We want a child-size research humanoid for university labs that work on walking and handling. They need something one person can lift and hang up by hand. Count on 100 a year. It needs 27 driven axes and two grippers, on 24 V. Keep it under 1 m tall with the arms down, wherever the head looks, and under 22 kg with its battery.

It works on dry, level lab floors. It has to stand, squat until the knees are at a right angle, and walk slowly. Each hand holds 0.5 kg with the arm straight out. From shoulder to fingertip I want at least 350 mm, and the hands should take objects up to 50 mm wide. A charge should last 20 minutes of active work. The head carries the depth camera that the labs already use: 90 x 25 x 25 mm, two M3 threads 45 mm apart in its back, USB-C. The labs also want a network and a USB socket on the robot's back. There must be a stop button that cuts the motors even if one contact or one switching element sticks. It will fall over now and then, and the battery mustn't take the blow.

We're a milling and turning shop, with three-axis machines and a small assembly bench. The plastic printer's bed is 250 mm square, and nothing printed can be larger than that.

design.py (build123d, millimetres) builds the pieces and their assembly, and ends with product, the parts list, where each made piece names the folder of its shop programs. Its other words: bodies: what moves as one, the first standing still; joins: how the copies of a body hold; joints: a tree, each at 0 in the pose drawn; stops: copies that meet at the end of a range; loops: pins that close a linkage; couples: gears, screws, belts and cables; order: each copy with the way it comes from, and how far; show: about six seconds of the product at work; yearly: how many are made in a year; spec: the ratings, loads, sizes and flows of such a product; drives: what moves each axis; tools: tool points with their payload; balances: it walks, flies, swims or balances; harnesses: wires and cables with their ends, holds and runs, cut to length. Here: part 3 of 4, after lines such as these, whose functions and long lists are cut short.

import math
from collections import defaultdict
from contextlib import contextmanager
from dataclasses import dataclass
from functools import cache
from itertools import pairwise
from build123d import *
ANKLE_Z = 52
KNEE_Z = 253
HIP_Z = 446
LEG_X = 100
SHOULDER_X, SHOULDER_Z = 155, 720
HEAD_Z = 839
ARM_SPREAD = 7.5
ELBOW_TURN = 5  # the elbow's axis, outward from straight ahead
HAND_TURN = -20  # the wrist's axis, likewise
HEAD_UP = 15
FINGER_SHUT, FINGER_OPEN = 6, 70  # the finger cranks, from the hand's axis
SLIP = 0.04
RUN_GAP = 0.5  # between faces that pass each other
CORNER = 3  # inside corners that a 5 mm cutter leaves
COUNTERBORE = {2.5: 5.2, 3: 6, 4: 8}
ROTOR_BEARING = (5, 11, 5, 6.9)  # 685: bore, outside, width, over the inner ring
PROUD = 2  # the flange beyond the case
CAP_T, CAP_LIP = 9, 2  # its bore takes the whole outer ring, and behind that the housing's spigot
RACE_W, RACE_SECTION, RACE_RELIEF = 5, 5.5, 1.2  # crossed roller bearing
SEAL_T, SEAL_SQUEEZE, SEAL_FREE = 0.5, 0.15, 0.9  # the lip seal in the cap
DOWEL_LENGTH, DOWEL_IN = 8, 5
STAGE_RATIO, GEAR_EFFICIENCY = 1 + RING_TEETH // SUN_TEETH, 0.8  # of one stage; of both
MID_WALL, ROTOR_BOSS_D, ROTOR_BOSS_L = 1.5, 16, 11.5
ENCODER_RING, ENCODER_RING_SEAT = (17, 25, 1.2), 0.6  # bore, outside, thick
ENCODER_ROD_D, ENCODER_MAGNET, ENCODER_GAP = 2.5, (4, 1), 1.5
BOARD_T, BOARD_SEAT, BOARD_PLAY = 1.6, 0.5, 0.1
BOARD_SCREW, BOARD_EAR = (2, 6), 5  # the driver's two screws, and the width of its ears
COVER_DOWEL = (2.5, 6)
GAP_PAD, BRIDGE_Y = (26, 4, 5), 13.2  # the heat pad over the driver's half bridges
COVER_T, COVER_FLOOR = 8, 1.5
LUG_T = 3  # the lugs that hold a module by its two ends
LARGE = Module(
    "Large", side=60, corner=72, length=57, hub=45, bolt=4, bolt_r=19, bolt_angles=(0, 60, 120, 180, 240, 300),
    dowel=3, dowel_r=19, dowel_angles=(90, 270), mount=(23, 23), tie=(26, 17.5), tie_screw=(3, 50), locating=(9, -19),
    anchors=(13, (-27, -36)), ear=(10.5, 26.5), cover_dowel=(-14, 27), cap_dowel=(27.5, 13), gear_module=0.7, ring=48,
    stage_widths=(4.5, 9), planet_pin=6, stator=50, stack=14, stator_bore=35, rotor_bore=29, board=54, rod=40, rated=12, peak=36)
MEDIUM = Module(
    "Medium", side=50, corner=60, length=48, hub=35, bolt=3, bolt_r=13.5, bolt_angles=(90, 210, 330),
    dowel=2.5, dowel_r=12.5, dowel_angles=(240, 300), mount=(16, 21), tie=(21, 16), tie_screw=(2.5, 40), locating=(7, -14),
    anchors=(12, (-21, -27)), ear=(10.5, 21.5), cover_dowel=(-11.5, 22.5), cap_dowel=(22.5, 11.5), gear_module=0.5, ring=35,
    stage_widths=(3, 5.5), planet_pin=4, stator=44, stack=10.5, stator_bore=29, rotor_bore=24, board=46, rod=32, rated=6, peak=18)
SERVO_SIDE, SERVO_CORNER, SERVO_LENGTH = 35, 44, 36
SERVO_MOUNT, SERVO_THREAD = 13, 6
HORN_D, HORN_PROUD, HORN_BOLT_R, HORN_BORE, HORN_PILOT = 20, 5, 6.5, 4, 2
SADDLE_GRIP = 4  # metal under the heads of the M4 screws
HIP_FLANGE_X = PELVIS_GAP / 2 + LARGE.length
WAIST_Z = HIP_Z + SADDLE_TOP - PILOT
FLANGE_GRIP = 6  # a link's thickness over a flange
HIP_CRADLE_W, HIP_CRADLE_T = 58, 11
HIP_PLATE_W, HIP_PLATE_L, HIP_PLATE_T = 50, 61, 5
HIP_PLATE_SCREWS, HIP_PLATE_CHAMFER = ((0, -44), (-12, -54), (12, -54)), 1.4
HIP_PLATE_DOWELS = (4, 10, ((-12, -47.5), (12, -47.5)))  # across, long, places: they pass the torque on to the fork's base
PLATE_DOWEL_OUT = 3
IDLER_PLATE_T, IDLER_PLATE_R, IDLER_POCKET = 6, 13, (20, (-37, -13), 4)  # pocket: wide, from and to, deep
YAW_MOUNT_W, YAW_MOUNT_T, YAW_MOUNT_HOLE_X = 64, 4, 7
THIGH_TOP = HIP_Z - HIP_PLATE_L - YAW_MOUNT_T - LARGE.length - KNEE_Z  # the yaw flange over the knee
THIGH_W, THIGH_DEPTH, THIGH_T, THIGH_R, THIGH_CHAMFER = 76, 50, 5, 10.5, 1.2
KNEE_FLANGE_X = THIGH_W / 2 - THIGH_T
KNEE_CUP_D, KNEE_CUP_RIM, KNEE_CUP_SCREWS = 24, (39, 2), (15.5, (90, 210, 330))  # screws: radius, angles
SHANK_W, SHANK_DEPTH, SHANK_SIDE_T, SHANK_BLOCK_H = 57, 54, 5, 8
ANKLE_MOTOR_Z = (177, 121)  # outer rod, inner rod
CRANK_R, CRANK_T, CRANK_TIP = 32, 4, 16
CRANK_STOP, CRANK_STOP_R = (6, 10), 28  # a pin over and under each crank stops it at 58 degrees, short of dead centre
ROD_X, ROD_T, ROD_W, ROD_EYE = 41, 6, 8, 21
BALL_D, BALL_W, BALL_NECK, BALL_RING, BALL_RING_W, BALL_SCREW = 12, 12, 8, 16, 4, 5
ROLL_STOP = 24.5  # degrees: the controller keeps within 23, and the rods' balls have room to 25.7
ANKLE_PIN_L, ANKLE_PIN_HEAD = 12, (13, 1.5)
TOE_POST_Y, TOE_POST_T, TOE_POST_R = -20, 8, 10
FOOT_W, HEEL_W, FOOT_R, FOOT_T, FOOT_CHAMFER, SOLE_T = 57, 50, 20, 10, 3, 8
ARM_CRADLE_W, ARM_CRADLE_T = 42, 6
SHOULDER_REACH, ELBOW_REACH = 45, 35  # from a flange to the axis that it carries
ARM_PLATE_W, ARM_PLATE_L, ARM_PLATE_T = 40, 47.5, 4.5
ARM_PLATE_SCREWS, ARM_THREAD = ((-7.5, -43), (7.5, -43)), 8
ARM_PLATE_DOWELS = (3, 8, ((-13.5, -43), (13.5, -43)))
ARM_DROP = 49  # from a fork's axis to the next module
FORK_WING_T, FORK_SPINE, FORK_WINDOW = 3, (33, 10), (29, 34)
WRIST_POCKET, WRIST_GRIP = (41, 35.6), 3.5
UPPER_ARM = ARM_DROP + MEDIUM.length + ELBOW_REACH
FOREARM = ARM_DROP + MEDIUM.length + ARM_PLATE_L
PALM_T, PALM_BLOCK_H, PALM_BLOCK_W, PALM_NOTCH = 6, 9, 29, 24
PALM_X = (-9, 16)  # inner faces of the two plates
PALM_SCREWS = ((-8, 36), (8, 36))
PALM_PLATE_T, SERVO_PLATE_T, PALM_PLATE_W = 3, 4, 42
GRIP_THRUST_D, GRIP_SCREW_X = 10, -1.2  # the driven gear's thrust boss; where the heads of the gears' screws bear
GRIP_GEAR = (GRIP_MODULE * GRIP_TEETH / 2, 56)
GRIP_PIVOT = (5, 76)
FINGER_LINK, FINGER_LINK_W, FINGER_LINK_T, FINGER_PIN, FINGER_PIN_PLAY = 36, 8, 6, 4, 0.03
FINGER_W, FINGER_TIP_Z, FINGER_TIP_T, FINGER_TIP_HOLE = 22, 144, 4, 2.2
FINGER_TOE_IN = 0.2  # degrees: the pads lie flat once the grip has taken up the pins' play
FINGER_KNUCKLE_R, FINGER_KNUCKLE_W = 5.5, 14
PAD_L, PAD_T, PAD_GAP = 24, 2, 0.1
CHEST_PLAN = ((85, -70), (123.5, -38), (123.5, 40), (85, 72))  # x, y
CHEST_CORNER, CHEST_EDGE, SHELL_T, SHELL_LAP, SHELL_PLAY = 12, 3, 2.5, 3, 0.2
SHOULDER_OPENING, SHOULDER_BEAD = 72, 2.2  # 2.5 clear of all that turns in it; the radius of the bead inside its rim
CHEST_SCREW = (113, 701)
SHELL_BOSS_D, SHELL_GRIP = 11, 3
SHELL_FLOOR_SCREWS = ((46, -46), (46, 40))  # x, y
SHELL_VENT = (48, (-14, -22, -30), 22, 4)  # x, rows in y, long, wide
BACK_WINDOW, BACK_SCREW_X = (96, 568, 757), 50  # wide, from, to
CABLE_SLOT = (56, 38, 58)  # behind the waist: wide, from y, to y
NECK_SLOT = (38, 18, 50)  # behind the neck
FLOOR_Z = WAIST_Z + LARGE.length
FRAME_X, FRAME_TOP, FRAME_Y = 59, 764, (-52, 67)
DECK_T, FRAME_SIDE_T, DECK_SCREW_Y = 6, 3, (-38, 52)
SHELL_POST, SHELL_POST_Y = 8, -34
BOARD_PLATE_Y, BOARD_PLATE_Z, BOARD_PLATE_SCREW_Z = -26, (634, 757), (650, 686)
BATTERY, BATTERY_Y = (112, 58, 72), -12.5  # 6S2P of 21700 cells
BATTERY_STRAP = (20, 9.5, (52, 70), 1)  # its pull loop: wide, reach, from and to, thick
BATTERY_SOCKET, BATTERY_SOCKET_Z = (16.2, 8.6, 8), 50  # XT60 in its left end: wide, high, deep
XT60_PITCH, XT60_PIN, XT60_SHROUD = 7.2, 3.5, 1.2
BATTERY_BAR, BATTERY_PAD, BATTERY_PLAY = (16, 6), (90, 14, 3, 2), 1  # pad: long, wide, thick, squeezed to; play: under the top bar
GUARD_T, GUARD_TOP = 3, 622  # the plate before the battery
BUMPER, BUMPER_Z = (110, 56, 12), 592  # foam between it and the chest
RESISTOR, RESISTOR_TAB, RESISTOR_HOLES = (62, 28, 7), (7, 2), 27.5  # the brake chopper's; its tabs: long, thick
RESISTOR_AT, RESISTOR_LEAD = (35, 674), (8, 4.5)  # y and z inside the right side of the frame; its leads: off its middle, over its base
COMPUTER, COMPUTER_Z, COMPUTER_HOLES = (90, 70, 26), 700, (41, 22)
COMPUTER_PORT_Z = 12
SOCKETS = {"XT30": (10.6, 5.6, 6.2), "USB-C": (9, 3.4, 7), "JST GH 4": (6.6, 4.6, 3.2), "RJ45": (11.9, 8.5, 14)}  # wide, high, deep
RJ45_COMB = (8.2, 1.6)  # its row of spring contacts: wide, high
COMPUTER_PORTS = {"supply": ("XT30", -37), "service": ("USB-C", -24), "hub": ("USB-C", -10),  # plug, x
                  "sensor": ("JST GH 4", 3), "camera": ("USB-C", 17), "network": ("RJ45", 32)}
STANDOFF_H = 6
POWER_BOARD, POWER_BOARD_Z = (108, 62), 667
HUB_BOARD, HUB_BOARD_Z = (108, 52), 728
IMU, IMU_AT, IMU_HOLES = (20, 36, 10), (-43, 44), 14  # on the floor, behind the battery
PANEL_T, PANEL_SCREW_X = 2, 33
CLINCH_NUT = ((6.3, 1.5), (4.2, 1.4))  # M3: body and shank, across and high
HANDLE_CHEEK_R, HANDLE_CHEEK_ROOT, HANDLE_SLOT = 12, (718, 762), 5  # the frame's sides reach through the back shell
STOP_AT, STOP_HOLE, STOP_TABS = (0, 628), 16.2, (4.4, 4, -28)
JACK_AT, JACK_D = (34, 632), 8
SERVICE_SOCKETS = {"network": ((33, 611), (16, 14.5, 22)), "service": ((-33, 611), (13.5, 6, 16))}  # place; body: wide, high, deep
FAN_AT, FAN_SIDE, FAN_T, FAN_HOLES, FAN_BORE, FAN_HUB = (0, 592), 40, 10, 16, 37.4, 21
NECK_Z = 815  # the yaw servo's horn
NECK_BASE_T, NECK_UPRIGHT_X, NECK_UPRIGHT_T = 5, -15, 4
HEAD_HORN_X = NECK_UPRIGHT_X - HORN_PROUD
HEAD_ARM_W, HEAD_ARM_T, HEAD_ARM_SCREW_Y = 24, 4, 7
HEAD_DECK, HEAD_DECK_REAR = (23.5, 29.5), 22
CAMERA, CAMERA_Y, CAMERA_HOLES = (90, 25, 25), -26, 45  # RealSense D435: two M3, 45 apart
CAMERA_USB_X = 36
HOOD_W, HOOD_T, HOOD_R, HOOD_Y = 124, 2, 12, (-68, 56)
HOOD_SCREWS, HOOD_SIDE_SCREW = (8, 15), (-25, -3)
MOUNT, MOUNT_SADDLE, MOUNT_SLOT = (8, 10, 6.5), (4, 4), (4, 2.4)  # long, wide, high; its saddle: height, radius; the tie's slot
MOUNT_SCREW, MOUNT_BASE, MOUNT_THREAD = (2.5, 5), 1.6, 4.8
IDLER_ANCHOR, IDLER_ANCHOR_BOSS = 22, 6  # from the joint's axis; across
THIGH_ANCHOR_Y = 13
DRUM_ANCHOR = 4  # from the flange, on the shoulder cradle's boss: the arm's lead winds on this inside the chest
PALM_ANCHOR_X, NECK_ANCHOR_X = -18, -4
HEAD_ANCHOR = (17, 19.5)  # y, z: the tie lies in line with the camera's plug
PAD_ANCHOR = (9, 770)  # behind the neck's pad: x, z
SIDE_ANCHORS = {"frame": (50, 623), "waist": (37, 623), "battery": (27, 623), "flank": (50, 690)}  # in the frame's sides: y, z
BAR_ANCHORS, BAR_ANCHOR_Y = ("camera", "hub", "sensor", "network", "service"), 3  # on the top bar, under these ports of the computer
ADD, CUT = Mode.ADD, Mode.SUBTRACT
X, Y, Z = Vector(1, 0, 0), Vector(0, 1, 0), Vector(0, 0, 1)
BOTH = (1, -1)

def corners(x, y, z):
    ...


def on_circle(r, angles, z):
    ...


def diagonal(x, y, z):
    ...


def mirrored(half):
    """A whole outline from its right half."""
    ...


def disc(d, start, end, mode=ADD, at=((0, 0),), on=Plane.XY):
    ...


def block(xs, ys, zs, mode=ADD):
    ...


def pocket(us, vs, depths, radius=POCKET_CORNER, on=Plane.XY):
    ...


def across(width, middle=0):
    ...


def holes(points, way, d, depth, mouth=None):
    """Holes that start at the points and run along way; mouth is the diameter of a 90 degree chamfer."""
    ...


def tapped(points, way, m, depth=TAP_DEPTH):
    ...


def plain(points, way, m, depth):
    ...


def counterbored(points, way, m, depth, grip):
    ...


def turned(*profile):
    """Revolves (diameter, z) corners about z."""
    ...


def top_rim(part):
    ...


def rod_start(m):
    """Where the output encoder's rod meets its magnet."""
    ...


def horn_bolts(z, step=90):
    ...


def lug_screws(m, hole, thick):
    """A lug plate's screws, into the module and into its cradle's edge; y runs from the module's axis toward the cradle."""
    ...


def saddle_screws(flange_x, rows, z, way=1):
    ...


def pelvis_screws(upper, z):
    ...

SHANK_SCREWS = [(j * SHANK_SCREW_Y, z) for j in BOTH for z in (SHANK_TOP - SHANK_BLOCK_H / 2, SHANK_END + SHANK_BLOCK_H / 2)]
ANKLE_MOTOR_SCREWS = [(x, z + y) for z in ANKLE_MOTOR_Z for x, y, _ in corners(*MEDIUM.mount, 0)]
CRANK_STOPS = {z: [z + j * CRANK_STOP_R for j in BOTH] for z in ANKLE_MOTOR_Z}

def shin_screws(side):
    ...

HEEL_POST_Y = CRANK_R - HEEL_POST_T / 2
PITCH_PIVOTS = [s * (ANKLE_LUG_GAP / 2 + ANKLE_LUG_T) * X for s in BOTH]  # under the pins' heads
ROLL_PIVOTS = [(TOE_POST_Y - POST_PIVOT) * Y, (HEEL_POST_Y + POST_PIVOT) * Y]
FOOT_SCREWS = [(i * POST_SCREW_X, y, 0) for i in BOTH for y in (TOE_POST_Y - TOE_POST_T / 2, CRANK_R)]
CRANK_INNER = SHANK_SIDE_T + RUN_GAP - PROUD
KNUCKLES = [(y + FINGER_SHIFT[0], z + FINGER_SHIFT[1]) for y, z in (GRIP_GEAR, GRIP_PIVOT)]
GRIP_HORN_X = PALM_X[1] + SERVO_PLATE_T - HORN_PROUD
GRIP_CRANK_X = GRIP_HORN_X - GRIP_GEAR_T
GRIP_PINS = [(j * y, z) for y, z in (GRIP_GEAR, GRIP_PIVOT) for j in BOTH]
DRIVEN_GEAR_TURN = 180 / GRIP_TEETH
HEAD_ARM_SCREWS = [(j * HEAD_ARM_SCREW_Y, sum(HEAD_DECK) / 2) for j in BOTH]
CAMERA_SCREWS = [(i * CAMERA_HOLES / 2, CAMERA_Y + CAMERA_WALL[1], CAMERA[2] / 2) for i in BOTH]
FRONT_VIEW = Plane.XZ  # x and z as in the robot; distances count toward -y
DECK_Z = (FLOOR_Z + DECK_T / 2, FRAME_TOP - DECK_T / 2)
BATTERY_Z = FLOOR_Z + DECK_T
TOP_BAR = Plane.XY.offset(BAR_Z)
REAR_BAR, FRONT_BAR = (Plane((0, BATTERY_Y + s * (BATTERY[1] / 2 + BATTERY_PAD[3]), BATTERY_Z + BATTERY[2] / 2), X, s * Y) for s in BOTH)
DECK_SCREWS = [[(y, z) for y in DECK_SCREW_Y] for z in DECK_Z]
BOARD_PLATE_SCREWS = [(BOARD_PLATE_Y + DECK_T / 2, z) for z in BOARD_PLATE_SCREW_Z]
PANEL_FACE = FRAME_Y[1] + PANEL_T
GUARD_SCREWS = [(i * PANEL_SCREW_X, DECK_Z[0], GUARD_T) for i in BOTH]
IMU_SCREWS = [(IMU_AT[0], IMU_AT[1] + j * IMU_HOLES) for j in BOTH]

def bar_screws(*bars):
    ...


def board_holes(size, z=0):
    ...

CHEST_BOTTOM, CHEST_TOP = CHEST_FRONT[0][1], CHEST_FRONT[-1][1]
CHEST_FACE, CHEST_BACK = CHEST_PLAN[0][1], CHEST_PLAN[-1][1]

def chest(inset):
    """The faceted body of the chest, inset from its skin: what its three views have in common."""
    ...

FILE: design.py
def make_shell(way):
    """The chest (way = -1) or the back (way = 1); the back's lip reaches into the chest."""
    far = CHEST_TOP + CHEST_CORNER
    floor_x, floor_y = SHELL_FLOOR_SCREWS[way > 0]
    floor_screws = [(i * floor_x, floor_y, CHEST_BOTTOM) for i in BOTH]
    with BuildPart() as lap:
        add(chest(SHELL_T / 2 + way * SHELL_PLAY / 2))
        block(across(far), (-SHELL_LAP + way * SHELL_PLAY, 0), (0, far), Mode.INTERSECT)
    with BuildPart() as room:
        add(chest(SHELL_T))
        disc(SHELL_BOSS_D, CHEST_BOTTOM, FLOOR_Z, CUT, floor_screws)
        with Locations(*[Plane((s * (CHEST_PLAN[1][0] - SHELL_T), 0, SHOULDER_Z), Y, X) for s in BOTH]):
            Torus(SHOULDER_OPENING / 2 + SHOULDER_BEAD - SHELL_PLAY / 2, SHOULDER_BEAD, mode=CUT)
        if way < 0:
            disc(SHELL_BOSS_D, SHELL_POST / 2 - SHELL_POST_Y, -CHEST_FACE, CUT, mirrored([CHEST_SCREW]), FRONT_VIEW)
            for s in BOTH:  # ribs, which bear on the frame's sides when the chest is pushed
                rib = across(SHELL_T, s * (FRAME_X + FRAME_SIDE_T / 2))
                block(rib, (CHEST_FACE, FRAME_Y[0] - GUARD_T - RUN_GAP), (0, far), CUT)
                block(rib, (CHEST_FACE, FRAME_Y[0] - RUN_GAP), (GUARD_TOP + 2 * RUN_GAP, far), CUT)
        else:
            disc(SHELL_BOSS_D, -PANEL_FACE, -CHEST_BACK, CUT, mirrored([(BACK_SCREW_X, DECK_Z[1])]), FRONT_VIEW)
    with BuildPart() as shell:
        add(chest(CHEST_EDGE))
        offset(amount=CHEST_EDGE, kind=Kind.ARC)
        block(across(far), (0, way * far), (0, far), Mode.INTERSECT)
        add(lap.part, mode=ADD if way > 0 else CUT)
        add(room.part, mode=CUT)
        disc(SHOULDER_OPENING, *across(far), CUT, [(0, SHOULDER_Z)], Plane.YZ)
        pocket(across(LARGE.side + CORNER), (-(LARGE.side + CORNER) / 2, CABLE_SLOT[2]), across(4 * SHELL_T, CHEST_BOTTOM))
        pocket(across(NECK_SLOT[0]), (-NECK_SLOT[0] / 2, NECK_SLOT[2]), across(4 * SHELL_T, CHEST_TOP))
        plain(floor_screws, Z, 3, FLOOR_Z - CHEST_BOTTOM)
        holes(floor_screws, Z, COUNTERBORE[3] + RUN_GAP, FLOOR_Z - CHEST_BOTTOM - SHELL_GRIP)
        if way < 0:
            screws = [(x, CHEST_FACE, z) for x, z in mirrored([CHEST_SCREW])]
            depth = SHELL_POST_Y - SHELL_POST / 2 - CHEST_FACE
            plain(screws, Y, 3, depth)
            holes(screws, Y, COUNTERBORE[3] + RUN_GAP, depth - SHELL_GRIP)
            vent_x, rows, long, wide = SHELL_VENT
            with BuildSketch(Plane.XY.offset(CHEST_BOTTOM)):
                with Locations(*[(i * vent_x, y) for i in BOTH for y in rows]):
                    SlotOverall(long, wide)
            extrude(amount=SHELL_T, mode=CUT)
        else:
            plain([(i * BACK_SCREW_X, CHEST_BACK, DECK_Z[1]) for i in BOTH], -Y, 3, CHEST_BACK - PANEL_FACE)
            pocket(across(BACK_WINDOW[0]), BACK_WINDOW[1:], (-CHEST_BACK, -PANEL_FACE), on=FRONT_VIEW)
            low, high = HANDLE_CHEEK_ROOT
            for s in BOTH:
                pocket(across(HANDLE_SLOT, s * (FRAME_X + FRAME_SIDE_T / 2)), (low, high + 1), (-CHEST_BACK, -FRAME_Y[1]), 1, FRONT_VIEW)
    return shell.part


# ================================================================ bought units in the torso
def make_battery():
    """A shrink-wrapped pack; its two poles lie in the socket."""
    (wide, high, deep), end = BATTERY_SOCKET, BATTERY[0] / 2
    with BuildPart() as battery:
        with BuildSketch():
            RectangleRounded(*BATTERY[:2], 9)
        extrude(amount=BATTERY[2])
        block((end - deep, end), across(wide), across(high, BATTERY_SOCKET_Z), CUT)
        block((end - deep, end), across(wide - 2 * XT60_SHROUD), across(high - 2 * XT60_SHROUD, BATTERY_SOCKET_Z))
        holes([(end, j * XT60_PITCH / 2, BATTERY_SOCKET_Z) for j in BOTH], -X, XT60_PIN, deep)
        strap, reach, (low, top), thick = BATTERY_STRAP
        with BuildSketch(Plane.YZ):
            with Locations((-BATTERY[1] / 2, (low + top) / 2)):
                SlotOverall(2 * reach, top - low)
                SlotOverall(2 * (reach - thick), top - low - 2 * thick, mode=CUT)
        extrude(amount=strap / 2, both=True)
    return battery.part


def make_computer():
    """A cased Arm computer with a finned lid."""
    wide, high, thick = COMPUTER
    with BuildPart() as computer:
        with BuildSketch():
            RectangleRounded(wide, high, CORNER)
        extrude(amount=thick)
        with Locations((0, 0, thick)):
            with GridLocations(6, 0, 13, 1):
                Box(4, high, thick / 2, mode=CUT)
        tapped(corners(*COMPUTER_HOLES, 0), Z, 3)
        for plug, x in COMPUTER_PORTS.values():
            long, narrow, deep = SOCKETS[plug]
            block(across(long, x), (-high / 2, deep - high / 2), across(narrow, COMPUTER_PORT_Z), CUT)
            if plug == "RJ45":
                block(across(RJ45_COMB[0], x), (-high / 2, deep - high / 2), across(2 * RJ45_COMB[1], COMPUTER_PORT_Z - narrow / 2))
    return computer.part


def make_tie_mount():
    """The cables lie along x in its saddle, over the screw's head, and the tie runs through the slot across them."""
    (long, wide, high), (floor, radius) = MOUNT, MOUNT_SADDLE
    with BuildPart() as mount:
        block(across(long), across(wide), (0, high))
        disc(2 * radius, *across(long), CUT, [(0, floor + radius)], Plane.YZ)
        block(across(MOUNT_SLOT[0]), across(wide), (floor - MOUNT_SLOT[1], floor), CUT)
        counterbored([(0, 0, high)], -Z, MOUNT_SCREW[0], high, MOUNT_BASE)
    return mount.part


def make_resistor():
    """A flat aluminium case with a tab at each end; its two leads leave the +x end."""
    (long, wide, high), (tab, tab_t) = RESISTOR, RESISTOR_TAB
    with BuildPart() as resistor:
        with BuildSketch():
            RectangleRounded(long, wide, CORNER)
        extrude(amount=tab_t)
        block(across(long - 2 * tab), across(wide), (0, high))
        plain(diagonal(RESISTOR_HOLES, 0, 0), Z, 3, tab_t)
    return resistor.part


def make_clinch_nut():
    """Its knurled shank stands in the sheet, below z = 0."""
    (body, high), (shank, long) = CLINCH_NUT
    with BuildPart() as nut:
        turned((3, high), (body, high), (body, 0), (shank + SLIP, 0), (shank + SLIP, -long), (3, -long))
    return nut.part


def make_imu():
    wide, long, high = IMU
    with BuildPart() as imu:
        with BuildSketch():
            RectangleRounded(wide, long, CORNER)
        extrude(amount=LUG_T)
        block(across(wide), across(wide - 2), (LUG_T, high))
        plain([(0, j * IMU_HOLES, 0) for j in BOTH], Z, 3, LUG_T)
    return imu.part


def make_service_socket(port):
    """Snap-in panel socket with its own lead."""
    (_, (wide, high, deep)), (long, narrow, inside) = SERVICE_SOCKETS[port], SOCKETS[COMPUTER_PORTS[port][0]]
    with BuildPart() as socket:
        block(across(wide + 3), across(high + 3), (0, 1.5))
        block(across(wide), across(high), (-deep, 0))
        with BuildSketch(Plane.XZ):
            Polygon(*mirrored([(wide / 2, -8), (wide / 2 + RUN_GAP, -PANEL_T)]), align=None)  # its two catches
        extrude(amount=high / 3, both=True)
        block(across(long), across(narrow), (1.5 - inside, 1.5), CUT)
    return socket.part


def make_stop_button():
    """Emergency stop, 16 mm: collar and threaded body."""
    with BuildPart() as body:
        turned((0, -2), (13.2, -2), (13.2, 5), (20, 5), (20, 0), (16, 0), (16, -9.5), (0, -9.5))
    return body.part


def make_stop_contacts():
    """Its two contact blocks, which clip on behind the panel."""
    with BuildPart() as blocks:
        block(across(17.6), across(17.8), (STOP_TABS[2], -9.5))
        for x, y, z in corners(*STOP_TABS):
            block(across(2.8, x), across(0.5, y), (z - 6, z))
    return blocks.part


def make_stop_head():
    with BuildPart() as head:
        turned((0, 2), (13, 2), (13, 13), (30, 13), (30, 27), (0, 27))
        fillet(top_rim(head), 7)
    return head.part


def make_switch():
    """Snap-in rocker switch, 21 x 15."""
    with BuildPart() as switch:
        block(across(21), across(15), (0, 2))
        block(across(19), across(12.7), (-11, 0))
        with BuildSketch(Plane.XZ):
            Polygon((-8.3, 2), (8.3, 2), (8.3, 5), (-8.3, 3), align=None)
            Polygon(*mirrored([(9.5, -8), (10, -PANEL_T)]), align=None)  # its two catches
        extrude(amount=5, both=True)
        for i in BOTH:
            block(across(0.8, i * 3.5), across(4.8), (-17, -11))
    return switch.part


def make_jack():
    """Charging socket, 5.5 x 2.1."""
    with BuildPart() as jack:
        turned((0, 1), (2, 1), (2, -7), (5.7, -7), (5.7, 2), (10, 2), (10, 0), (JACK_D, 0), (JACK_D, -8), (6.5, -8), (6.5, -13), (0, -13))
    return jack.part


def make_fan_frame():
    with BuildPart() as fan:
        with BuildSketch():
            RectangleRounded(FAN_SIDE, FAN_SIDE, CORNER)
            Circle(FAN_BORE / 2, mode=CUT)
        extrude(amount=FAN_T)
        with BuildSketch():
            Circle(FAN_HUB / 2)
            Rectangle(FAN_SIDE, 2)
            Rectangle(2, FAN_SIDE)
        extrude(amount=2)
        disc(8, 2, 8)
        plain(corners(FAN_HOLES, FAN_HOLES, 0), Z, 3, FAN_T)
    return fan.part


def make_fan_rotor():
    with BuildPart() as rotor:
        disc(FAN_HUB, 2.2, 9.5)
        with Locations((0, 0, 6)):
            with PolarLocations(13.5, 7):
                Box(8.5, 8, 0.8, rotation=(40, 0, 0))
        disc(8.1, 2, 8.1, CUT)
    return rotor.part


# ================================================================ assembly: places, bodies, joints and order
places, bodies = defaultdict(list), defaultdict(list, pelvis=[])
joins, joints, stops, couples, loops, drives, tools = [], [], [], [], [], [], []
order = []
benches = [order]  # the steps being written: the robot's, then those of each group that is built aside
screws, pins, sockets, housings, mounts, units = {}, {}, {}, {}, {}, {}
SUNK, CAP, BUTTON = "ISO10642", "ISO4762", "ISO7380"
SCREW_NAMES = {SUNK: "Countersunk screw", CAP: "Cap screw", BUTTON: "Button screw"}
SIDES = {"left": 1, "right": -1}  # the robot's own: it faces -y


def frame(origin, z, x):
    return Plane(origin, x, z).location


def point(place, p=(0, 0, 0)):
    return [round(v, 3) for v in (place * Pos(*p)).position]


def heading(place, way=Z):
    return [round(v, 5) for v in (place * Pos(*way)).position - place.position]


def copy(piece, place, body):
    places[piece].append(place)
    bodies[body].append(last(piece))
    return last(piece)


def last(piece):
    return f"{piece}-{len(places[piece])}"


def step(names, way, travel=70):
    benches[-1].append({"put": names, "from": way, "travel": travel} if benches[-1] else {"put": names})


def put(piece, place, body, way=Z, **held):
    """Puts one copy, which comes from way in its own frame; held names its joins, such as press=housing."""
    name = copy(piece, place, body)
    step([name], heading(place, way))
    joins.extend([name, other, kind] for kind, other in held.items())
    return name


@contextmanager
def aside(name, way, travel=70, off=None):
    """What is put within is built on the bench, and then comes from way as one; off is the way in which it leaves its dowels."""
    benches.append([])
    yield
    steps = benches.pop()
    order.append({"group": name, "steps": steps})
    first = not any("put" in s for s in benches[-1])
    approach = {"path": [[(PLATE_DOWEL_OUT + RUN_GAP) * v for v in off], [travel * v for v in way]]} if off else {"from": way, "travel": travel}
    benches[-1].append({"put": ["@" + name], **({} if first else approach)})


def fasten(standard, m, length, place, points, way, body):
    """Screws whose heads bear at the points of a frame, and look along way."""
    piece = f"{SCREW_NAMES[standard]} M{m}x{length}"
    screws[piece] = (standard, m, length)
    names = [copy(piece, place * Plane(p, z_dir=way).location, body) for p in points]
    step(names, heading(place, way), length + 20)
    return names


def dowel(d, length, place, points, body, into, way=Z, join="press"):
    piece = f"Pin {d}x{length}"
    pins[piece] = (d, length)
    names = [copy(piece, place * Pos(*p), body) for p in points]
    step(names, heading(place, way), length + 20)
    joins.extend([name, into, join] for name in names)
    return names


def bearing(piece, place, outer, inner, join="press", way=Z):
    """Both rings of a bearing; outer and inner are each a body and the copy that the ring is joined to."""
    names = [copy(f"{piece} {ring} ring", place, body) for ring, (body, _) in (("outer", outer), ("inner", inner))]
    step(names, heading(place, way))
    joins.extend([name, other, join] for name, (_, other) in zip(names, (outer, inner)) if other)
    return names


def fit_mount(name, body, place):
    """Screws on a tie mount; the cables run along its x."""
    piece = put("Tie mount", place, body)
    benches[-1][-1]["travel"] = MOUNT[1]
    mounts[name] = (piece, place, *fasten(BUTTON, *MOUNT_SCREW, place, [(0, 0, MOUNT_BASE)], Z, body))


def hinge(name, on, moves, place, axis, limits=None, after=None):
    joints.append({"name": name, "type": "hinge", "on": on, "moves": moves, "at": point(place), "axis": heading(place, axis)})
    if limits:
        joints[-1]["range"] = list(limits)
    if after:
        joints[-1]["after"] = after

def fit_module(m, name, place, case, output, way, turn=0, speed=360):
    """Builds the joint module of the hinge of that name and puts it in place. Gives its flange's copy and frame."""
    rotor, carrier, out, size = f"{name} rotor", f"{name} carrier", place * Rot(0, 0, turn), m.name
    forked = name.endswith(("hip roll", "knee", "shoulder roll", "elbow", "wrist"))
    with aside(f"{name} module", heading(place, way)):
        housing = housings[name] = put(f"{size} housing", place, case)
        races = [bearing("Rotor bearing", place * Pos(0, 0, m.wall_z - RUN_GAP - k * ROTOR_BEARING[2]), (case, housing), (rotor, None), "glue")[1] for k in (2, 1)]
        sun = put(f"{size} sun shaft", place, rotor)
        joins.extend([race, sun, "press"] for race in races)
        put(f"{size} ring gear", place, case, press=housing)
        stator, windings = copy(f"{size} stator", place, case), copy(f"{size} windings", place, case)
        step([stator, windings], heading(place, -Z))
        joins.append([stator, housing, "glue"])
        put("Rotor spacer", place * Pos(0, 0, m.wall_z - ROTOR_BOSS_L - RUN_GAP), rotor, -Z)
        with aside(rotor, heading(place, -Z)):
            hub = put(f"{size} rotor hub", place, rotor, press=sun)
            magnets = put(f"{size} magnet ring", place, rotor, glue=hub)
            put("Rotor encoder ring", place * Pos(0, 0, m.rotor_end - ENCODER_RING[2]), rotor, -Z, glue=hub)
        dowel(*COVER_DOWEL, place, [(*m.cap_dowel, -PROUD - CAP_T - COVER_DOWEL[1] / 2)], case, housing)
        stage = put(f"{size} first stage", out, carrier)
        with aside(f"{name} output", heading(place)):
            flange = put(f"{size} output flange", out, output)
            outer, _ = bearing(f"{size} output bearing", place, (case, None), (output, flange), "glue")
            put(f"{size} ring nut", out * Pos(0, 0, -PROUD - CAP_LIP), output)
            planets = put(f"{size} output planets", out, output, -Z, press=flange)
            rod, = dowel(ENCODER_ROD_D, m.rod, out, [(0, 0, rod_start(m))], output, flange, -Z)
        with aside(f"{name} cap", heading(place)):
            cap = put(f"{size} bearing cap", place, case, glue=outer)
            put(f"{size} seal", place * Pos(0, 0, RACE_RELIEF - PROUD - CAP_LIP - SEAL_T), case, -Z, glue=cap)
        put("Output encoder magnet", place * Pos(0, 0, rod_start(m) - ENCODER_MAGNET[1]), output, -Z, glue=rod)
        board = place * frame((0, 0, m.board_z), -Z, X)
        sockets[name] = (put(f"{size} driver", board, case, solder=windings), place, m)
        fasten(CAP, *BOARD_SCREW, place, diagonal(*m.ear, m.board_z - BOARD_T), -Z, case)
        dowel(*COVER_DOWEL, place, diagonal(*m.cover_dowel, m.cover_z - COVER_DOWEL[1] / 2), case, housing, -Z)
        pad = put("Heat pad", place * Pos(0, BRIDGE_Y, COVER_FLOOR - m.length), case, -Z)
        put(f"{size} idler cover" if forked else f"{size} cover", place, case, -Z, glue=pad)
        fasten(CAP, *m.tie_screw, place, corners(*m.tie, -PROUD - RUN_GAP - m.tie_screw[1]), -Z, case)
    joint = next(j for j in joints if j["name"] == name)
    sense = 1 if joint["on"] == case else -1
    for body in (rotor, carrier):
        joints.append({"name": body, "type": "hinge", "on": case, "moves": body, "at": point(place, (0, 0, m.wall_z)), "axis": joint["axis"]})
    couples.append({"follows": carrier, "drive": name, "ratio": sense * STAGE_RATIO, "between": [stage, planets], "unit": True})
    couples.append({"follows": rotor, "drive": carrier, "ratio": STAGE_RATIO, "between": [sun, stage], "unit": True})
    drives.append({"joint": name, "by": [windings, magnets], "rated": m.rated, "peak": m.peak, "speed": speed})
    return flange, out


def fit_dowels(m, output, body):
    flange, place = output
    dowel(m.dowel, DOWEL_LENGTH, place, on_circle(m.dowel_r, m.dowel_angles, -DOWEL_IN), body, flange)


def bolt_flange(m, output, body, grip=FLANGE_GRIP):
    length = 2 * int((grip + 6.5) / 2)  # the longest that the flange's threads take
    fasten(SUNK, m.bolt, length, output[1], on_circle(m.bolt_r, m.bolt_angles, grip), Z, body)


def fit_link(piece, m, output, body, grip=FLANGE_GRIP):
    """Dowels a link to a flange, and screws it on."""
    fit_dowels(m, output, body)
    name = put(piece, output[1], body)
    bolt_flange(m, output, body, grip)
    return name


def fit_cradled(m, name, lug_plate, thick, place, case, output, turn, toward=Y, speed=360):
    """A module against the rear lugs of a cradle, thick, that lies on its side toward; then the lug plate."""
    result = fit_module(m, name, place, case, output, -toward, turn, speed)
    fasten(SUNK, m.bolt, 10, place, [p for p in corners(*m.mount, -m.length - LUG_T) if Vector(p).dot(toward) > 0], -Z, case)
    front = place * frame((0, 0, -PROUD), Z, toward.cross(Z))
    points = lug_screws(m, m.mount if toward.Y else m.mount[::-1], thick)
    put(lug_plate, front, case)
    fasten(SUNK, m.bolt, 8, front, points[:2], Z, case)
    fasten(SUNK, m.bolt, 10, front, points[2:], Z, case)
    return result


def fit_fork_dowels(m, plate, dowels, body, base):
    """Presses the dowels of the drive plate, whose frame is given, into the fork's base."""
    d, length, spots = dowels
    dowel(d, length, plate, [(x, y, m.span - m.half - PROUD + PLATE_DOWEL_OUT - length) for x, y in spots], body, base)


def idler_frame(m, output):
    return output[1] * frame((0, 0, -m.length - LUG_T - RUN_GAP), -Z, -X)


def fit_idler(piece, place, m, output, case, body):
    """Presses the idler bearing by its outer ring into a plate or cup that lies on the anvil. The two then slide onto the cover's stub."""
    rear = idler_frame(m, output)
    with aside(f"{body} idler", heading(rear)):
        holder = put(piece, place, body)
        _, inner = bearing("Idler bearing", rear, (body, holder), (case, None), way=-Z)
    joins.append([inner, last(f"{m.name} idler cover"), "glue"])  # retaining compound; it cures once the holder is screwed tight


def close_fork(piece, m, output, case, body, plate_screws, thick):
    """Screws the drive plate to the fork's base, then fits the idler bearing and its plate, whose frame it gives."""
    fasten(SUNK, 3, 10, output[1], [(x, y, m.span - m.half - PROUD + thick) for x, y in plate_screws], Z, body)
    rear = idler_frame(m, output)
    fit_idler(piece, rear, m, output, case, body)
    fasten(BUTTON, 3, 12, rear, [(x, y, IDLER_PLATE_T) for x, y in plate_screws], Z, body)
    return rear


def fit_servo(kind, name, place, case, output, way):
    pair = [copy(f"{kind} servo case", place, case), copy(f"{kind} servo horn", place * Rot(0, 0, output[1]), output[0])]
    step(pair, heading(place, way))
    drives.append({"joint": name, "by": pair, "rated": 0.8, "peak": 2, "speed": 240})
    sockets[name] = (pair[0], place, None)


def build_pelvis():
    hips, outputs = Pos(0, 0, HIP_Z), {}
    hinge("waist yaw", "pelvis", "torso", Pos(0, 0, WAIST_Z), Z, (-90, 90))
    waist = fit_module(LARGE, "waist yaw", frame((0, 0, WAIST_Z), -Z, Y), "torso", "pelvis", -Z, turn=90)
    fit_dowels(LARGE, waist, "pelvis")
    put("Upper pelvis plate", hips, "pelvis", -Z)
    bolt_flange(LARGE, waist, "pelvis")
    for side, s in SIDES.items():
        place = frame((s * HIP_FLANGE_X, 0, HIP_Z), s * X, Y)
        hinge(f"{side} hip pitch", "pelvis", f"{side} hip", Pos(s * HIP_FLANGE_X, 0, HIP_Z), -X, (-90, 90))
        outputs[side] = fit_module(LARGE, f"{side} hip pitch", place, "pelvis", f"{side} hip", -s * Y, turn=90, speed=420)
    head_z = LARGE.side / 2 + SADDLE_GRIP
    fasten(CAP, 4, 10, hips, pelvis_screws(True, head_z), Z, "pelvis")
    put("Lower pelvis plate", hips * Rot(180, 0, 0), "pelvis")
    fasten(CAP, 4, 10, hips * Rot(180, 0, 0), pelvis_screws(False, head_z), Z, "pelvis")
    return outputs


def build_leg(side, s, pitch):
    hip, fork, thigh, shank = (f"{side} {link}" for link in ("hip", "hip fork", "thigh", "shank"))
    leg = Pos(s * LEG_X, 0, 0)
    outward = leg * Rot(0, 0, 90 - 90 * s)  # +x points away from the other leg
    fit_link("Hip cradle", LARGE, pitch, hip)
    # One leg under an upright trunk takes about half the roll's peak torque. That is short-time duty: as the winding warms, the controller sets the other foot down
    hinge(f"{side} hip roll", hip, fork, leg * Pos(0, 0, HIP_Z), -s * Y, (-28, 31), {f"{side} hip pitch": 90})
    roll = fit_cradled(LARGE, f"{side} hip roll", "Hip lug plate", HIP_CRADLE_T, leg * frame((0, -LARGE.half - PROUD, HIP_Z), -Y, Z), hip, fork, -90, s * Y, 420)
    fit_link(f"{side.title()} hip plate", LARGE, roll, fork, LARGE.span - LARGE.half - PROUD + HIP_PLATE_T)

    mount = leg * Pos(0, 0, HIP_Z - HIP_PLATE_L - YAW_MOUNT_T)
    hinge(f"{side} hip yaw", fork, thigh, leg * Pos(0, 0, KNEE_Z + THIGH_TOP), s * Z, (-45, 45))
    with aside(f"{side} hip yaw unit", [0, 0, -1], off=[0, 1, 0]):
        yaw = fit_module(LARGE, f"{side} hip yaw", leg * frame((0, 0, KNEE_Z + THIGH_TOP), -Z, Y), fork, thigh, Z, turn=90)
        fit_fork_dowels(LARGE, roll[1], HIP_PLATE_DOWELS, fork, put("Hip yaw mount", mount, fork))
        fasten(SUNK, 4, 10, mount, corners(*LARGE.mount, YAW_MOUNT_T), Z, fork)
    units[fork] = close_fork("Hip idler plate", LARGE, roll, hip, fork, HIP_PLATE_SCREWS, HIP_PLATE_T)
    fit_dowels(LARGE, yaw, thigh)
    put("Thigh fork", outward * Pos(0, 0, KNEE_Z), thigh, -Z)
    bolt_flange(LARGE, yaw, thigh)
    for name, j, along in (("thigh", 1, X), ("spare", -1, Y)):  # the front one is free for a foot sensor's lead
        fit_mount(f"{side} {name}", thigh, leg * frame((0, j * THIGH_ANCHOR_Y, KNEE_Z + THIGH_TOP - FLANGE_GRIP), -Z, along))

    hinge(f"{side} knee", thigh, shank, leg * Pos(0, 0, KNEE_Z), X, (0, 130))
    cranks = {}
    with aside(shank, [0, 0, -1], off=[-s, 0, 0]):
        knee = fit_module(LARGE, f"{side} knee", leg * frame((s * KNEE_FLANGE_X, 0, KNEE_Z), s * X, Y), shank, thigh, Z, speed=420)
        fit_dowels(LARGE, knee, thigh)
        top = outward * frame((0, 0, KNEE_Z), -Z, X)
        put("Knee saddle", top, shank)
        fasten(CAP, 4, 10, top, saddle_screws(KNEE_FLANGE_X, (1, 2), LARGE.side / 2 + SADDLE_GRIP), Z, shank)
        sides = [leg * frame((k * MEDIUM.half, 0, 0), k * X, k * Y) for k in (s, -s)]
        plates = [put("Shank side", sides[0], shank)]
        put("Ankle fork", leg * Pos(0, 0, ANKLE_Z), shank, -s * X)
        fasten(SUNK, 3, 10, sides[0], [(*p, SHANK_SIDE_T) for p in SHANK_SCREWS], Z, shank)
        for rod, k, z in zip(("outer", "inner"), (s, -s), ANKLE_MOTOR_Z):
            crank = f"{side} {rod} ankle crank"
            hinge(crank, shank, crank, leg * Pos(k * (MEDIUM.half + PROUD), 0, z), X, (-45, 45))
            place = leg * frame((k * (MEDIUM.half + PROUD), 0, z), k * X, Y)
            cranks[rod] = (k, z, fit_module(MEDIUM, crank, place, shank, crank, -s * k * Z, turn=90))
        fasten(SUNK, 3, 10, sides[0], [(*p, SHANK_SIDE_T) for p in ANKLE_MOTOR_SCREWS], Z, shank)
        plates.append(put("Shank side", sides[1], shank))
        fasten(SUNK, 3, 10, sides[1], [(*p, SHANK_SIDE_T) for p in SHANK_SCREWS + ANKLE_MOTOR_SCREWS], Z, shank)
        for plate, place, z in zip(plates, sides, ANKLE_MOTOR_Z):
            dowel(*CRANK_STOP, place, [(0, height, 0) for height in CRANK_STOPS[z]], shank, plate)
        shin = leg * frame((0, -SHANK_DEPTH / 2, 0), -Y, X)
        put(f"{side.title()} shin plate", shin, shank)
        fasten(SUNK, 3, 8, shin, shin_screws(s), Z, shank)
    bolt_flange(LARGE, knee, thigh, THIGH_T)
    cup = outward * frame((-THIGH_W / 2, 0, KNEE_Z), X, Y)
    fit_idler("Knee cup", cup, LARGE, knee, shank, thigh)
    fasten(SUNK, 2.5, 5, cup, on_circle(*KNEE_CUP_SCREWS, 0), -Z, thigh)
    build_foot(side, s, leg, cranks)


def build_foot(side, s, leg, cranks):
    shank, cross, foot = (f"{side} {link}" for link in ("shank", "ankle cross", "foot"))
    ankle = leg * Pos(0, 0, ANKLE_Z)
    hinge(f"{side} ankle pitch", shank, cross, ankle, X, (-45, 45))
    hinge(f"{side} ankle roll", cross, foot, ankle, -s * Y, (-ROLL_STOP, ROLL_STOP))
    put("Ankle cross", ankle, cross, -Z)

    def pivot(origin, body, housing):
        place = ankle * Plane(origin, z_dir=origin).location
        put("Ankle bush", place * Pos(0, 0, -SLIP), body, press=housing)
        put("Ankle pin", place, cross)
        fasten(SUNK, 4, 18, place, [(0, 0, ANKLE_PIN_HEAD[1])], Z, cross)

    for origin in PITCH_PIVOTS:
        pivot(origin, shank, last("Ankle fork"))
    plate = leg * Pos(0, 0, SOLE_T)
    with aside(foot, [0, 0, -1]):
        base = put("Foot plate", plate, foot)
        toe = put("Toe post", ankle * frame((0, TOE_POST_Y, 0), -Y, X), foot, Y)
        heel = put("Heel post", ankle * frame((0, HEEL_POST_Y, 0), Y, -X), foot, Y)
        fasten(SUNK, 4, 20, plate, FOOT_SCREWS, -Z, foot)
        put("Sole", leg, foot, -Z, glue=base)
    for origin, post in zip(ROLL_PIVOTS, (toe, heel)):
        pivot(origin, foot, post)
    stops.extend({"joint": f"{side} ankle roll", "at": k * ROLL_STOP, "between": [heel, last("Ankle cross")]} for k in BOTH)

    for which, (k, z, output) in cranks.items():  # both cranks one way pitch the foot, against each other they roll it
        crank, rod = f"{side} {which} ankle crank", f"{side} {which} ankle rod"
        fit_link("Ankle crank", MEDIUM, output, crank, CRANK_INNER + CRANK_T)
        upper, lower = (leg * frame((k * ROD_X, CRANK_R, height), k * X, k * Y) for height in (z, ANKLE_Z))
        with aside(rod, [k, 0, 0]):
            bar = put(f"{which.title()} ankle rod", upper, rod)
            for eye, body in ((upper, crank), (lower, foot)):
                bearing("Rod bearing", eye, (rod, bar), (body, None))
        fasten(BUTTON, BALL_SCREW, 18, upper, [(0, 0, BALL_W / 2)], Z, crank)
        fasten(BUTTON, BALL_SCREW, 25, lower, [(0, 0, BALL_W / 2)], Z, foot)
        joints.append({"name": rod, "type": "ball", "on": crank, "moves": rod, "at": point(upper), "axis": [0, 0, 1]})
        loops.append({"between": [rod, foot], "type": "ball", "at": point(lower), "axis": [1, 0, 0]})


def build_torso():
    world, outputs = Location(), {}
    floor = Pos(0, 0, FLOOR_Z)
    put("Torso floor", floor, "torso")
    fasten(SUNK, 4, 10, floor, corners(*LARGE.mount, LUG_T), Z, "torso")
    put("Inertial unit", floor * Pos(*IMU_AT, DECK_T), "torso")
    fasten(BUTTON, 3, 8, floor, [(*p, DECK_T + LUG_T) for p in IMU_SCREWS], Z, "torso")
    outside = lambda s, spots: [(s * (FRAME_X + FRAME_SIDE_T), y, z) for y, z in spots]
    for side, s in SIDES.items():
        flange_x = s * (SHOULDER_X - SHOULDER_REACH)
        place = frame((flange_x, 0, SHOULDER_Z), s * X, Y)
        hinge(f"{side} shoulder pitch", "torso", f"{side} shoulder", Pos(flange_x, 0, SHOULDER_Z), -X, (-150, 150))
        with aside(f"{side} torso side", [s, 0, 0]):
            put("Torso side", frame((s * (FRAME_X + FRAME_SIDE_T / 2) - FRAME_SIDE_T / 2, 0, 0), X, Y), "torso")
            on_wall = lambda spot, k, along=Z: frame((s * (FRAME_X + FRAME_SIDE_T * (k > 0)), *spot), s * k * X, along)  # k = 1: outside
            fit_mount(f"{side} frame", "torso", on_wall(SIDE_ANCHORS["frame"], -1))
            fit_mount(f"{side} flank", "torso", on_wall(SIDE_ANCHORS["flank"], 1))
            if side == "left":
                fit_mount("waist", "torso", on_wall(SIDE_ANCHORS["waist"], -1))
                fit_mount("battery", "torso", on_wall(SIDE_ANCHORS["battery"], 1))
            else:
                resistor = on_wall(RESISTOR_AT, -1, -Y)
                put("Brake resistor", resistor, "torso")
                fasten(BUTTON, 3, 6, resistor, diagonal(RESISTOR_HOLES, 0, RESISTOR_TAB[1]), Z, "torso")
            outputs[side] = fit_module(MEDIUM, f"{side} shoulder pitch", place, "torso", f"{side} shoulder", Z, turn=90)
            fasten(BUTTON, 3, 10, place, corners(*MEDIUM.mount, -MEDIUM.length - FRAME_SIDE_T), -Z, "torso")
            put("Shell post", frame((s * (FRAME_X + FRAME_SIDE_T), SHELL_POST_Y, CHEST_SCREW[1]), Z, s * X), "torso", X)
            fasten(BUTTON, 4, 10, world, [(s * FRAME_X, SHELL_POST_Y, CHEST_SCREW[1])], -s * X, "torso")
        fasten(BUTTON, 3, 8, world, outside(s, DECK_SCREWS[0]), s * X, "torso")

    def fit_bar(which, plane):
        if plane is TOP_BAR:
            put("Battery bar", plane.location, "torso", -Y)
            for port in BAR_ANCHORS:
                fit_mount(port, "torso", plane.location * frame((COMPUTER_PORTS[port][1], BAR_ANCHOR_Y, BATTERY_BAR[1]), Z, Y))
        else:
            with aside(f"{which} battery bar", heading(plane.location), 40):
                bar = put("Battery bar", plane.location, "torso")
                put("Battery pad", plane.offset(-BATTERY_PAD[2]).location, "torso", -Z, glue=bar)
        for s in BOTH:
            fasten(BUTTON, 3, 8, world, outside(s, bar_screws(plane)), s * X, "torso")

    fit_bar("top", TOP_BAR)
    fit_bar("rear", REAR_BAR)
    with aside("electronics", [0, -1, 0], 90):
        put("Board plate", Pos(0, BOARD_PLATE_Y, 0), "torso")
        computer = frame((0, BOARD_PLATE_Y, COMPUTER_Z), -Y, X)
        put("Computer", computer, "torso")
        fasten(BUTTON, 3, 12, computer, corners(*COMPUTER_HOLES, -DECK_T), -Z, "torso")
        for piece, size, z in (("Power board", POWER_BOARD, POWER_BOARD_Z), ("Hub board", HUB_BOARD, HUB_BOARD_Z)):
            board = frame((0, BOARD_PLATE_Y + DECK_T + STANDOFF_H, z), Y, -X)
            step([copy("Standoff", board * Pos(*p), "torso") for p in board_holes(size, -STANDOFF_H)], [0, 1, 0])
            put(piece, board, "torso")
            fasten(BUTTON, 3, 5, board, board_holes(size, BOARD_T), Z, "torso")
    hinge("neck yaw", "torso", "neck", Pos(0, 0, NECK_Z), Z, (-90, 90))
    with aside("top deck", [0, 0, 1]):
        top = Pos(0, 0, FRAME_TOP - DECK_T)
        put("Torso top", top, "torso")
        fit_servo("Neck", "neck yaw", frame((0, 0, NECK_Z), Z, Y), "torso", ("neck", 0), Z)
        fasten(CAP, 2.5, 20, top, corners(SERVO_MOUNT, SERVO_MOUNT, 1), -Z, "torso")
        for side, s in SIDES.items():  # they lean past the servo's plug
            fit_mount(f"{side} neck", "torso", frame((s * PAD_ANCHOR[0], SERVO_SIDE / 2, PAD_ANCHOR[1]), Y, Z + 0.45 * s * X))
    for s in BOTH:
        fasten(BUTTON, 3, 8, world, outside(s, DECK_SCREWS[1] + BOARD_PLATE_SCREWS), s * X, "torso")
    put("Battery", Pos(0, BATTERY_Y, BATTERY_Z), "torso", -Y)
    fit_bar("front", FRONT_BAR)
    front = frame((0, FRAME_Y[0], 0), -Y, X)
    with aside("battery guard", [0, -1, 0]):
        guard = put("Battery guard", front, "torso")
        put("Chest bumper", front * Pos(0, BUMPER_Z, GUARD_T), "torso", glue=guard)
    fasten(SUNK, 3, 8, front, GUARD_SCREWS, Z, "torso")
    return outputs


def build_head():
    neck, head = Pos(0, 0, NECK_Z), Pos(0, 0, HEAD_Z) * Rot(-HEAD_UP, 0, 0)
    put("Neck bracket", neck, "neck")
    fasten(SUNK, 2.5, 10, neck, horn_bolts(NECK_BASE_T), Z, "neck")
    fit_mount("neck", "neck", neck * frame((NECK_ANCHOR_X, SERVO_SIDE / 2, NECK_BASE_T / 2), Y, X))
    hinge("neck pitch", "neck", "head", Pos(HEAD_HORN_X, 0, HEAD_Z), X, (HEAD_UP - 45, HEAD_UP + 45))
    servo = frame((HEAD_HORN_X, 0, HEAD_Z), -X, Y)
    fit_servo("Neck", "neck pitch", servo, "neck", ("head", HEAD_UP), -Z)
    fasten(SUNK, 2.5, 8, servo, corners(SERVO_MOUNT, SERVO_MOUNT, NECK_UPRIGHT_T - HORN_PROUD), Z, "neck")
    arm = head * frame((HEAD_HORN_X, 0, 0), -X, -Y)
    put("Head arm", arm, "head")
    fasten(SUNK, 2.5, 8, arm, horn_bolts(HEAD_ARM_T), Z, "head")
    with aside("camera", heading(head)):
        put("Head bracket", head, "head")
        fit_mount("head", "head", head * frame((CAMERA_USB_X, *HEAD_ANCHOR), -Z, Y))
        put("Depth camera", head * Pos(0, CAMERA_Y, CAMERA[2] / 2), "head", -Y)
        fasten(BUTTON, 3, 6, head, CAMERA_SCREWS, Y, "head")
    fasten(BUTTON, 3, 10, arm, [(*p, HEAD_ARM_T) for p in HEAD_ARM_SCREWS], Z, "head")
    with aside("hood", heading(head)):
        put("Hood", head, "head")
        for s in BOTH:
            fasten(BUTTON, 3, 6, head, [(s * HOOD_W / 2, *HOOD_SIDE_SCREW)], s * X, "head")
            put("Nut M3", head * frame((s * (HOOD_W / 2 - HOOD_T), *HOOD_SIDE_SCREW), -s * X, Y), "head")
    fasten(BUTTON, 3, 8, head, corners(*HOOD_SCREWS, HEAD_DECK[1] + HOOD_T), Z, "head")


def build_arm_section(at, output, case, body, name, driven, collar):
    """An upper arm or a forearm: the fork on a flange at the frame's origin, and under it a module that points down."""
    fit_link("Arm plate", MEDIUM, output, body)
    base, place = at * Pos(0, 0, -ARM_DROP), at * frame((0, 0, -ARM_DROP - MEDIUM.length), -Z, Y)
    with aside(body, heading(at, -Z), off=heading(at, Y)):
        result = fit_module(MEDIUM, name, place, body, driven[0], Z, turn=90 - driven[1])
        fit_fork_dowels(MEDIUM, output[1], ARM_PLATE_DOWELS, body, put("Fork base", base, body))
        fasten(SUNK, 3, 10, base, corners(*reversed(MEDIUM.mount), FORK_WING_T), Z, body)
        if collar:
            put("Arm collar", place, body)
            fasten(SUNK, 3, 8, place, corners(*MEDIUM.mount, LUG_T - PROUD), Z, body)
    units[body] = close_fork("Arm idler plate", MEDIUM, output, case, body, ARM_PLATE_SCREWS, ARM_PLATE_T)
    return result


def build_arm(side, s, pitch):
    shoulder, upper, elbow, forearm, wrist, hand = (f"{side} {link}" for link in ("shoulder", "upper arm", "elbow block", "forearm", "wrist fork", "hand"))
    front = (0, -MEDIUM.half - PROUD, 0)
    at_shoulder = Pos(s * SHOULDER_X, 0, SHOULDER_Z) * Rot(0, -s * ARM_SPREAD, 0)
    at_elbow = at_shoulder * Pos(0, 0, -UPPER_ARM) * Rot(0, 0, s * ELBOW_TURN)
    at_wrist = at_shoulder * Pos(0, 0, -UPPER_ARM - FOREARM) * Rot(0, 0, s * HAND_TURN)
    units[f"{side} arm"] = (at_shoulder, at_elbow, at_wrist)
    hinge(f"{side} shoulder roll", shoulder, upper, at_shoulder, -s * Y, (-10 - ARM_SPREAD, 120 - ARM_SPREAD))
    hinge(f"{side} arm yaw", upper, elbow, at_elbow * Pos(0, 0, ELBOW_REACH), s * Z, (-ELBOW_TURN, 180 - ELBOW_TURN))
    hinge(f"{side} elbow", elbow, forearm, at_elbow, s * Y, (-5, 115), {f"{side} arm yaw": 90 - ELBOW_TURN})
    hinge(f"{side} forearm roll", forearm, wrist, at_wrist * Pos(0, 0, ARM_PLATE_L), s * Z, (-90 - HAND_TURN + ELBOW_TURN, 90 - HAND_TURN + ELBOW_TURN))
    hinge(f"{side} wrist", wrist, hand, at_wrist, s * Y, (-90, 90), {f"{side} shoulder roll": 45})

    fit_link("Shoulder cradle", MEDIUM, pitch, shoulder)
    place = Pos(s * SHOULDER_X, 0, SHOULDER_Z) * frame(front, -Y, Z)
    roll = fit_cradled(MEDIUM, f"{side} shoulder roll", "Arm lug plate", ARM_CRADLE_T, place, shoulder, upper, s * ARM_SPREAD - 90, s * Y)
    fit_mount(f"{side} drum", shoulder, pitch[1] * frame((s * (MEDIUM.boss / 2 + RUN_GAP), 0, DRUM_ANCHOR), s * X, Y))
    fit_mount(shoulder, shoulder, pitch[1] * frame((-s * ARM_CRADLE_W / 2, 0, SHOULDER_REACH - (MEDIUM.side + ARM_CRADLE_T) / 2), -s * X, Z - 0.5 * Y))
    yaw = build_arm_section(at_shoulder, roll, shoulder, upper, f"{side} arm yaw", (elbow, s * ELBOW_TURN), True)
    fit_link("Elbow cradle", MEDIUM, yaw, elbow)
    bend = fit_cradled(MEDIUM, f"{side} elbow", "Arm lug plate", ARM_CRADLE_T, at_elbow * frame(front, -Y, s * X), elbow, forearm, 90 - 90 * s, s * Y)
    twist = build_arm_section(at_elbow, bend, elbow, forearm, f"{side} forearm roll", (wrist, s * (HAND_TURN - ELBOW_TURN)), False)
    base = fit_link("Wrist base", MEDIUM, twist, wrist, WRIST_GRIP)

    palm, place = at_wrist * frame((0, 0, 0), -Z, s * X), at_wrist * frame(front, -Y, -Z)
    fit_fork_dowels(MEDIUM, place * Rot(0, 0, -90), ARM_PLATE_DOWELS, wrist, base)
    with aside(hand, heading(at_wrist, -Z), off=heading(at_wrist, -Y)):
        put(f"{side.title()} palm", palm, hand)
        flex = fit_cradled(MEDIUM, f"{side} wrist", "Palm lug plate", PALM_T, place, hand, wrist, -90, X)
        fit_link("Wrist plate", MEDIUM, flex, wrist)
        build_gripper(side, s, palm * Plane.YZ.location)
    units[wrist] = close_fork("Wrist idler plate", MEDIUM, flex, hand, wrist, ARM_PLATE_SCREWS, ARM_PLATE_T)


def build_gripper(side, s, grip):
    """In the frame grip, x is the way the fingers open (s * x is the front), y points to their tips, and z to the servo."""
    hand, name = f"{side} hand", f"{side} gripper"
    centre, pin_end = (s * GRIP_GEAR[0], GRIP_GEAR[1]), PALM_X[0] - PALM_PLATE_T
    pin_length = PALM_X[1] + SERVO_PLATE_T - pin_end
    with aside(f"{side} servo plate", heading(grip)):
        plate = put(f"{side.title()} servo plate", grip * Pos(0, 0, PALM_X[1]), hand)
        dowel(FINGER_PIN, pin_length, grip, [(*p, pin_end) for p in GRIP_PINS if p != centre], hand, plate, -Z)
    fasten(SUNK, 3, 10, grip, [(*p, PALM_X[1] + SERVO_PLATE_T) for p in PALM_SCREWS], Z, hand)
    servo = grip * frame((*centre, GRIP_HORN_X), -Z, -s * X)
    fit_servo("Gripper", name, servo, hand, (f"{side} front crank", s * FINGER_SHUT), -Z)
    fasten(SUNK, 2.5, 8, servo, corners(SERVO_MOUNT, SERVO_MOUNT, SERVO_PLATE_T - HORN_PROUD), Z, hand)
    dowel(FINGER_PIN, pin_length, grip, [(*centre, pin_end)], f"{side} front crank", last("Gripper servo horn"), -Z, "glue")
    gears = []
    for which, k in (("front", s), ("rear", -s)):
        crank, link, finger = (f"{side} {which} {part}" for part in ("crank", "link", "finger"))
        on_gear, on_pivot = (grip * Pos(k * y, z, 0) * Rot(0, 0, 180 - k * FINGER_SHUT) for y, z in (GRIP_GEAR, GRIP_PIVOT))
        jaw, driven = grip * Rot(0, 90 - 90 * k, 0), which == "rear"
        knuckles = [jaw * Pos(*p) for p in KNUCKLES]
        hinge(crank if driven else name, hand, crank, on_gear, -k * Z, None if driven else (0, FINGER_OPEN - FINGER_SHUT))
        hinge(link, hand, link, on_pivot, -k * Z)
        hinge(finger, crank, finger, knuckles[0], Z)
        loops.append({"between": [link, finger], "at": point(knuckles[1]), "axis": heading(grip)})
        wheel = on_gear * Pos(0, 0, GRIP_CRANK_X) * Rot(0, 0, -DRIVEN_GEAR_TURN * driven)
        gears.append(put("Driven grip gear" if driven else "Driving grip gear", wheel, crank, -Z))
        with aside(finger, heading(grip, -Z)):
            tip = put("Finger", jaw, finger)
            face = jaw * Pos(PAD_GAP / 2 + PAD_T, FINGER_TIP_Z) * Rot(0, 0, FINGER_TOE_IN)
            put("Finger pad", face * frame((-PAD_T, -PAD_L / 2, 0), X, Y), finger, -Z, glue=tip)
            put("Finger link", on_pivot, link, Y)
            put("Finger crank", on_gear, crank, Y)
            dowel(FINGER_PIN, FINGER_KNUCKLE_W, jaw, [(*p, -FINGER_KNUCKLE_W / 2) for p in KNUCKLES], finger, tip)
        fasten(CAP, 2.5, 16 if driven else 20, on_gear, horn_bolts(GRIP_SCREW_X, 180), -Z, crank)
    couples.append({"follows": f"{side} rear crank", "drive": name, "ratio": 1, "between": gears[::-1]})
    inner = grip * frame((0, 0, PALM_X[0]), -Z, -X)
    put("Palm plate", inner, hand)
    fasten(SUNK, 3, 8, inner, [(*p, PALM_PLATE_T) for p in PALM_SCREWS], Z, hand)
    tools.append({"on": last(f"{side.title()} palm"), "at": point(grip, (0, FINGER_TIP_Z - PAD_L / 2, 0)), "payload_kg": 0.5})


def fit_limb_mounts():
    """The tie mounts down the back of each limb: one on each side of every joint that a harness crosses."""
    for side, s in SIDES.items():
        for name, joint, body, j, row, along in (
                ("waist", "waist yaw", "torso", s, 1, Z),
                ("upper pelvis", f"{side} hip pitch", "pelvis", s, 1, Y + 0.3 * s * Z),
                ("lower pelvis", f"{side} hip pitch", "pelvis", -s, 0, Z),
                ("hip roll", f"{side} hip roll", f"{side} hip", -s, 0, Z + 0.25 * s * Y),
                ("hip yaw", f"{side} hip yaw", f"{side} hip fork", -s, 0, Z),
                ("knee", f"{side} knee", f"{side} shank", s, 0, Z + 0.2 * s * Y),
                ("shank", f"{side} outer ankle crank", f"{side} shank", -s, 1, Y),
                ("shoulder roll", f"{side} shoulder roll", f"{side} shoulder", s, 0, Z - 0.25 * s * Y),
                ("arm yaw", f"{side} arm yaw", f"{side} upper arm", -s, 1, Y),
                ("forearm roll", f"{side} forearm roll", f"{side} forearm", s, 0, Z)):
            _, place, m = sockets[joint]
            fit_mount(f"{side} {name}", body, place * frame((m.side / 2, j * m.anchors[0], m.anchors[1][row]), X, along))
        _, elbow, wrist = units[f"{side} arm"]
        rear, flat = MEDIUM.half + LUG_T, MEDIUM.side / 2
        fit_mount(f"{side} elbow", f"{side} elbow block", elbow * frame((0, rear, flat + ARM_CRADLE_T / 2), Y, X))
        fit_mount(f"{side} hand", f"{side} hand", wrist * frame((s * PALM_ANCHOR_X, rear, -flat - PALM_T / 2), Y, Z - 0.5 * s * X))
        for link, lean in (("hip fork", s * 0.5), ("upper arm", 0), ("forearm", 0), ("wrist fork", 0)):  # the hip's leans toward its loop
            fit_mount(f"{side} {link}", f"{side} {link}", units[f"{side} {link}"] * frame((0, -IDLER_ANCHOR, IDLER_PLATE_T), Z, Y + lean * X))
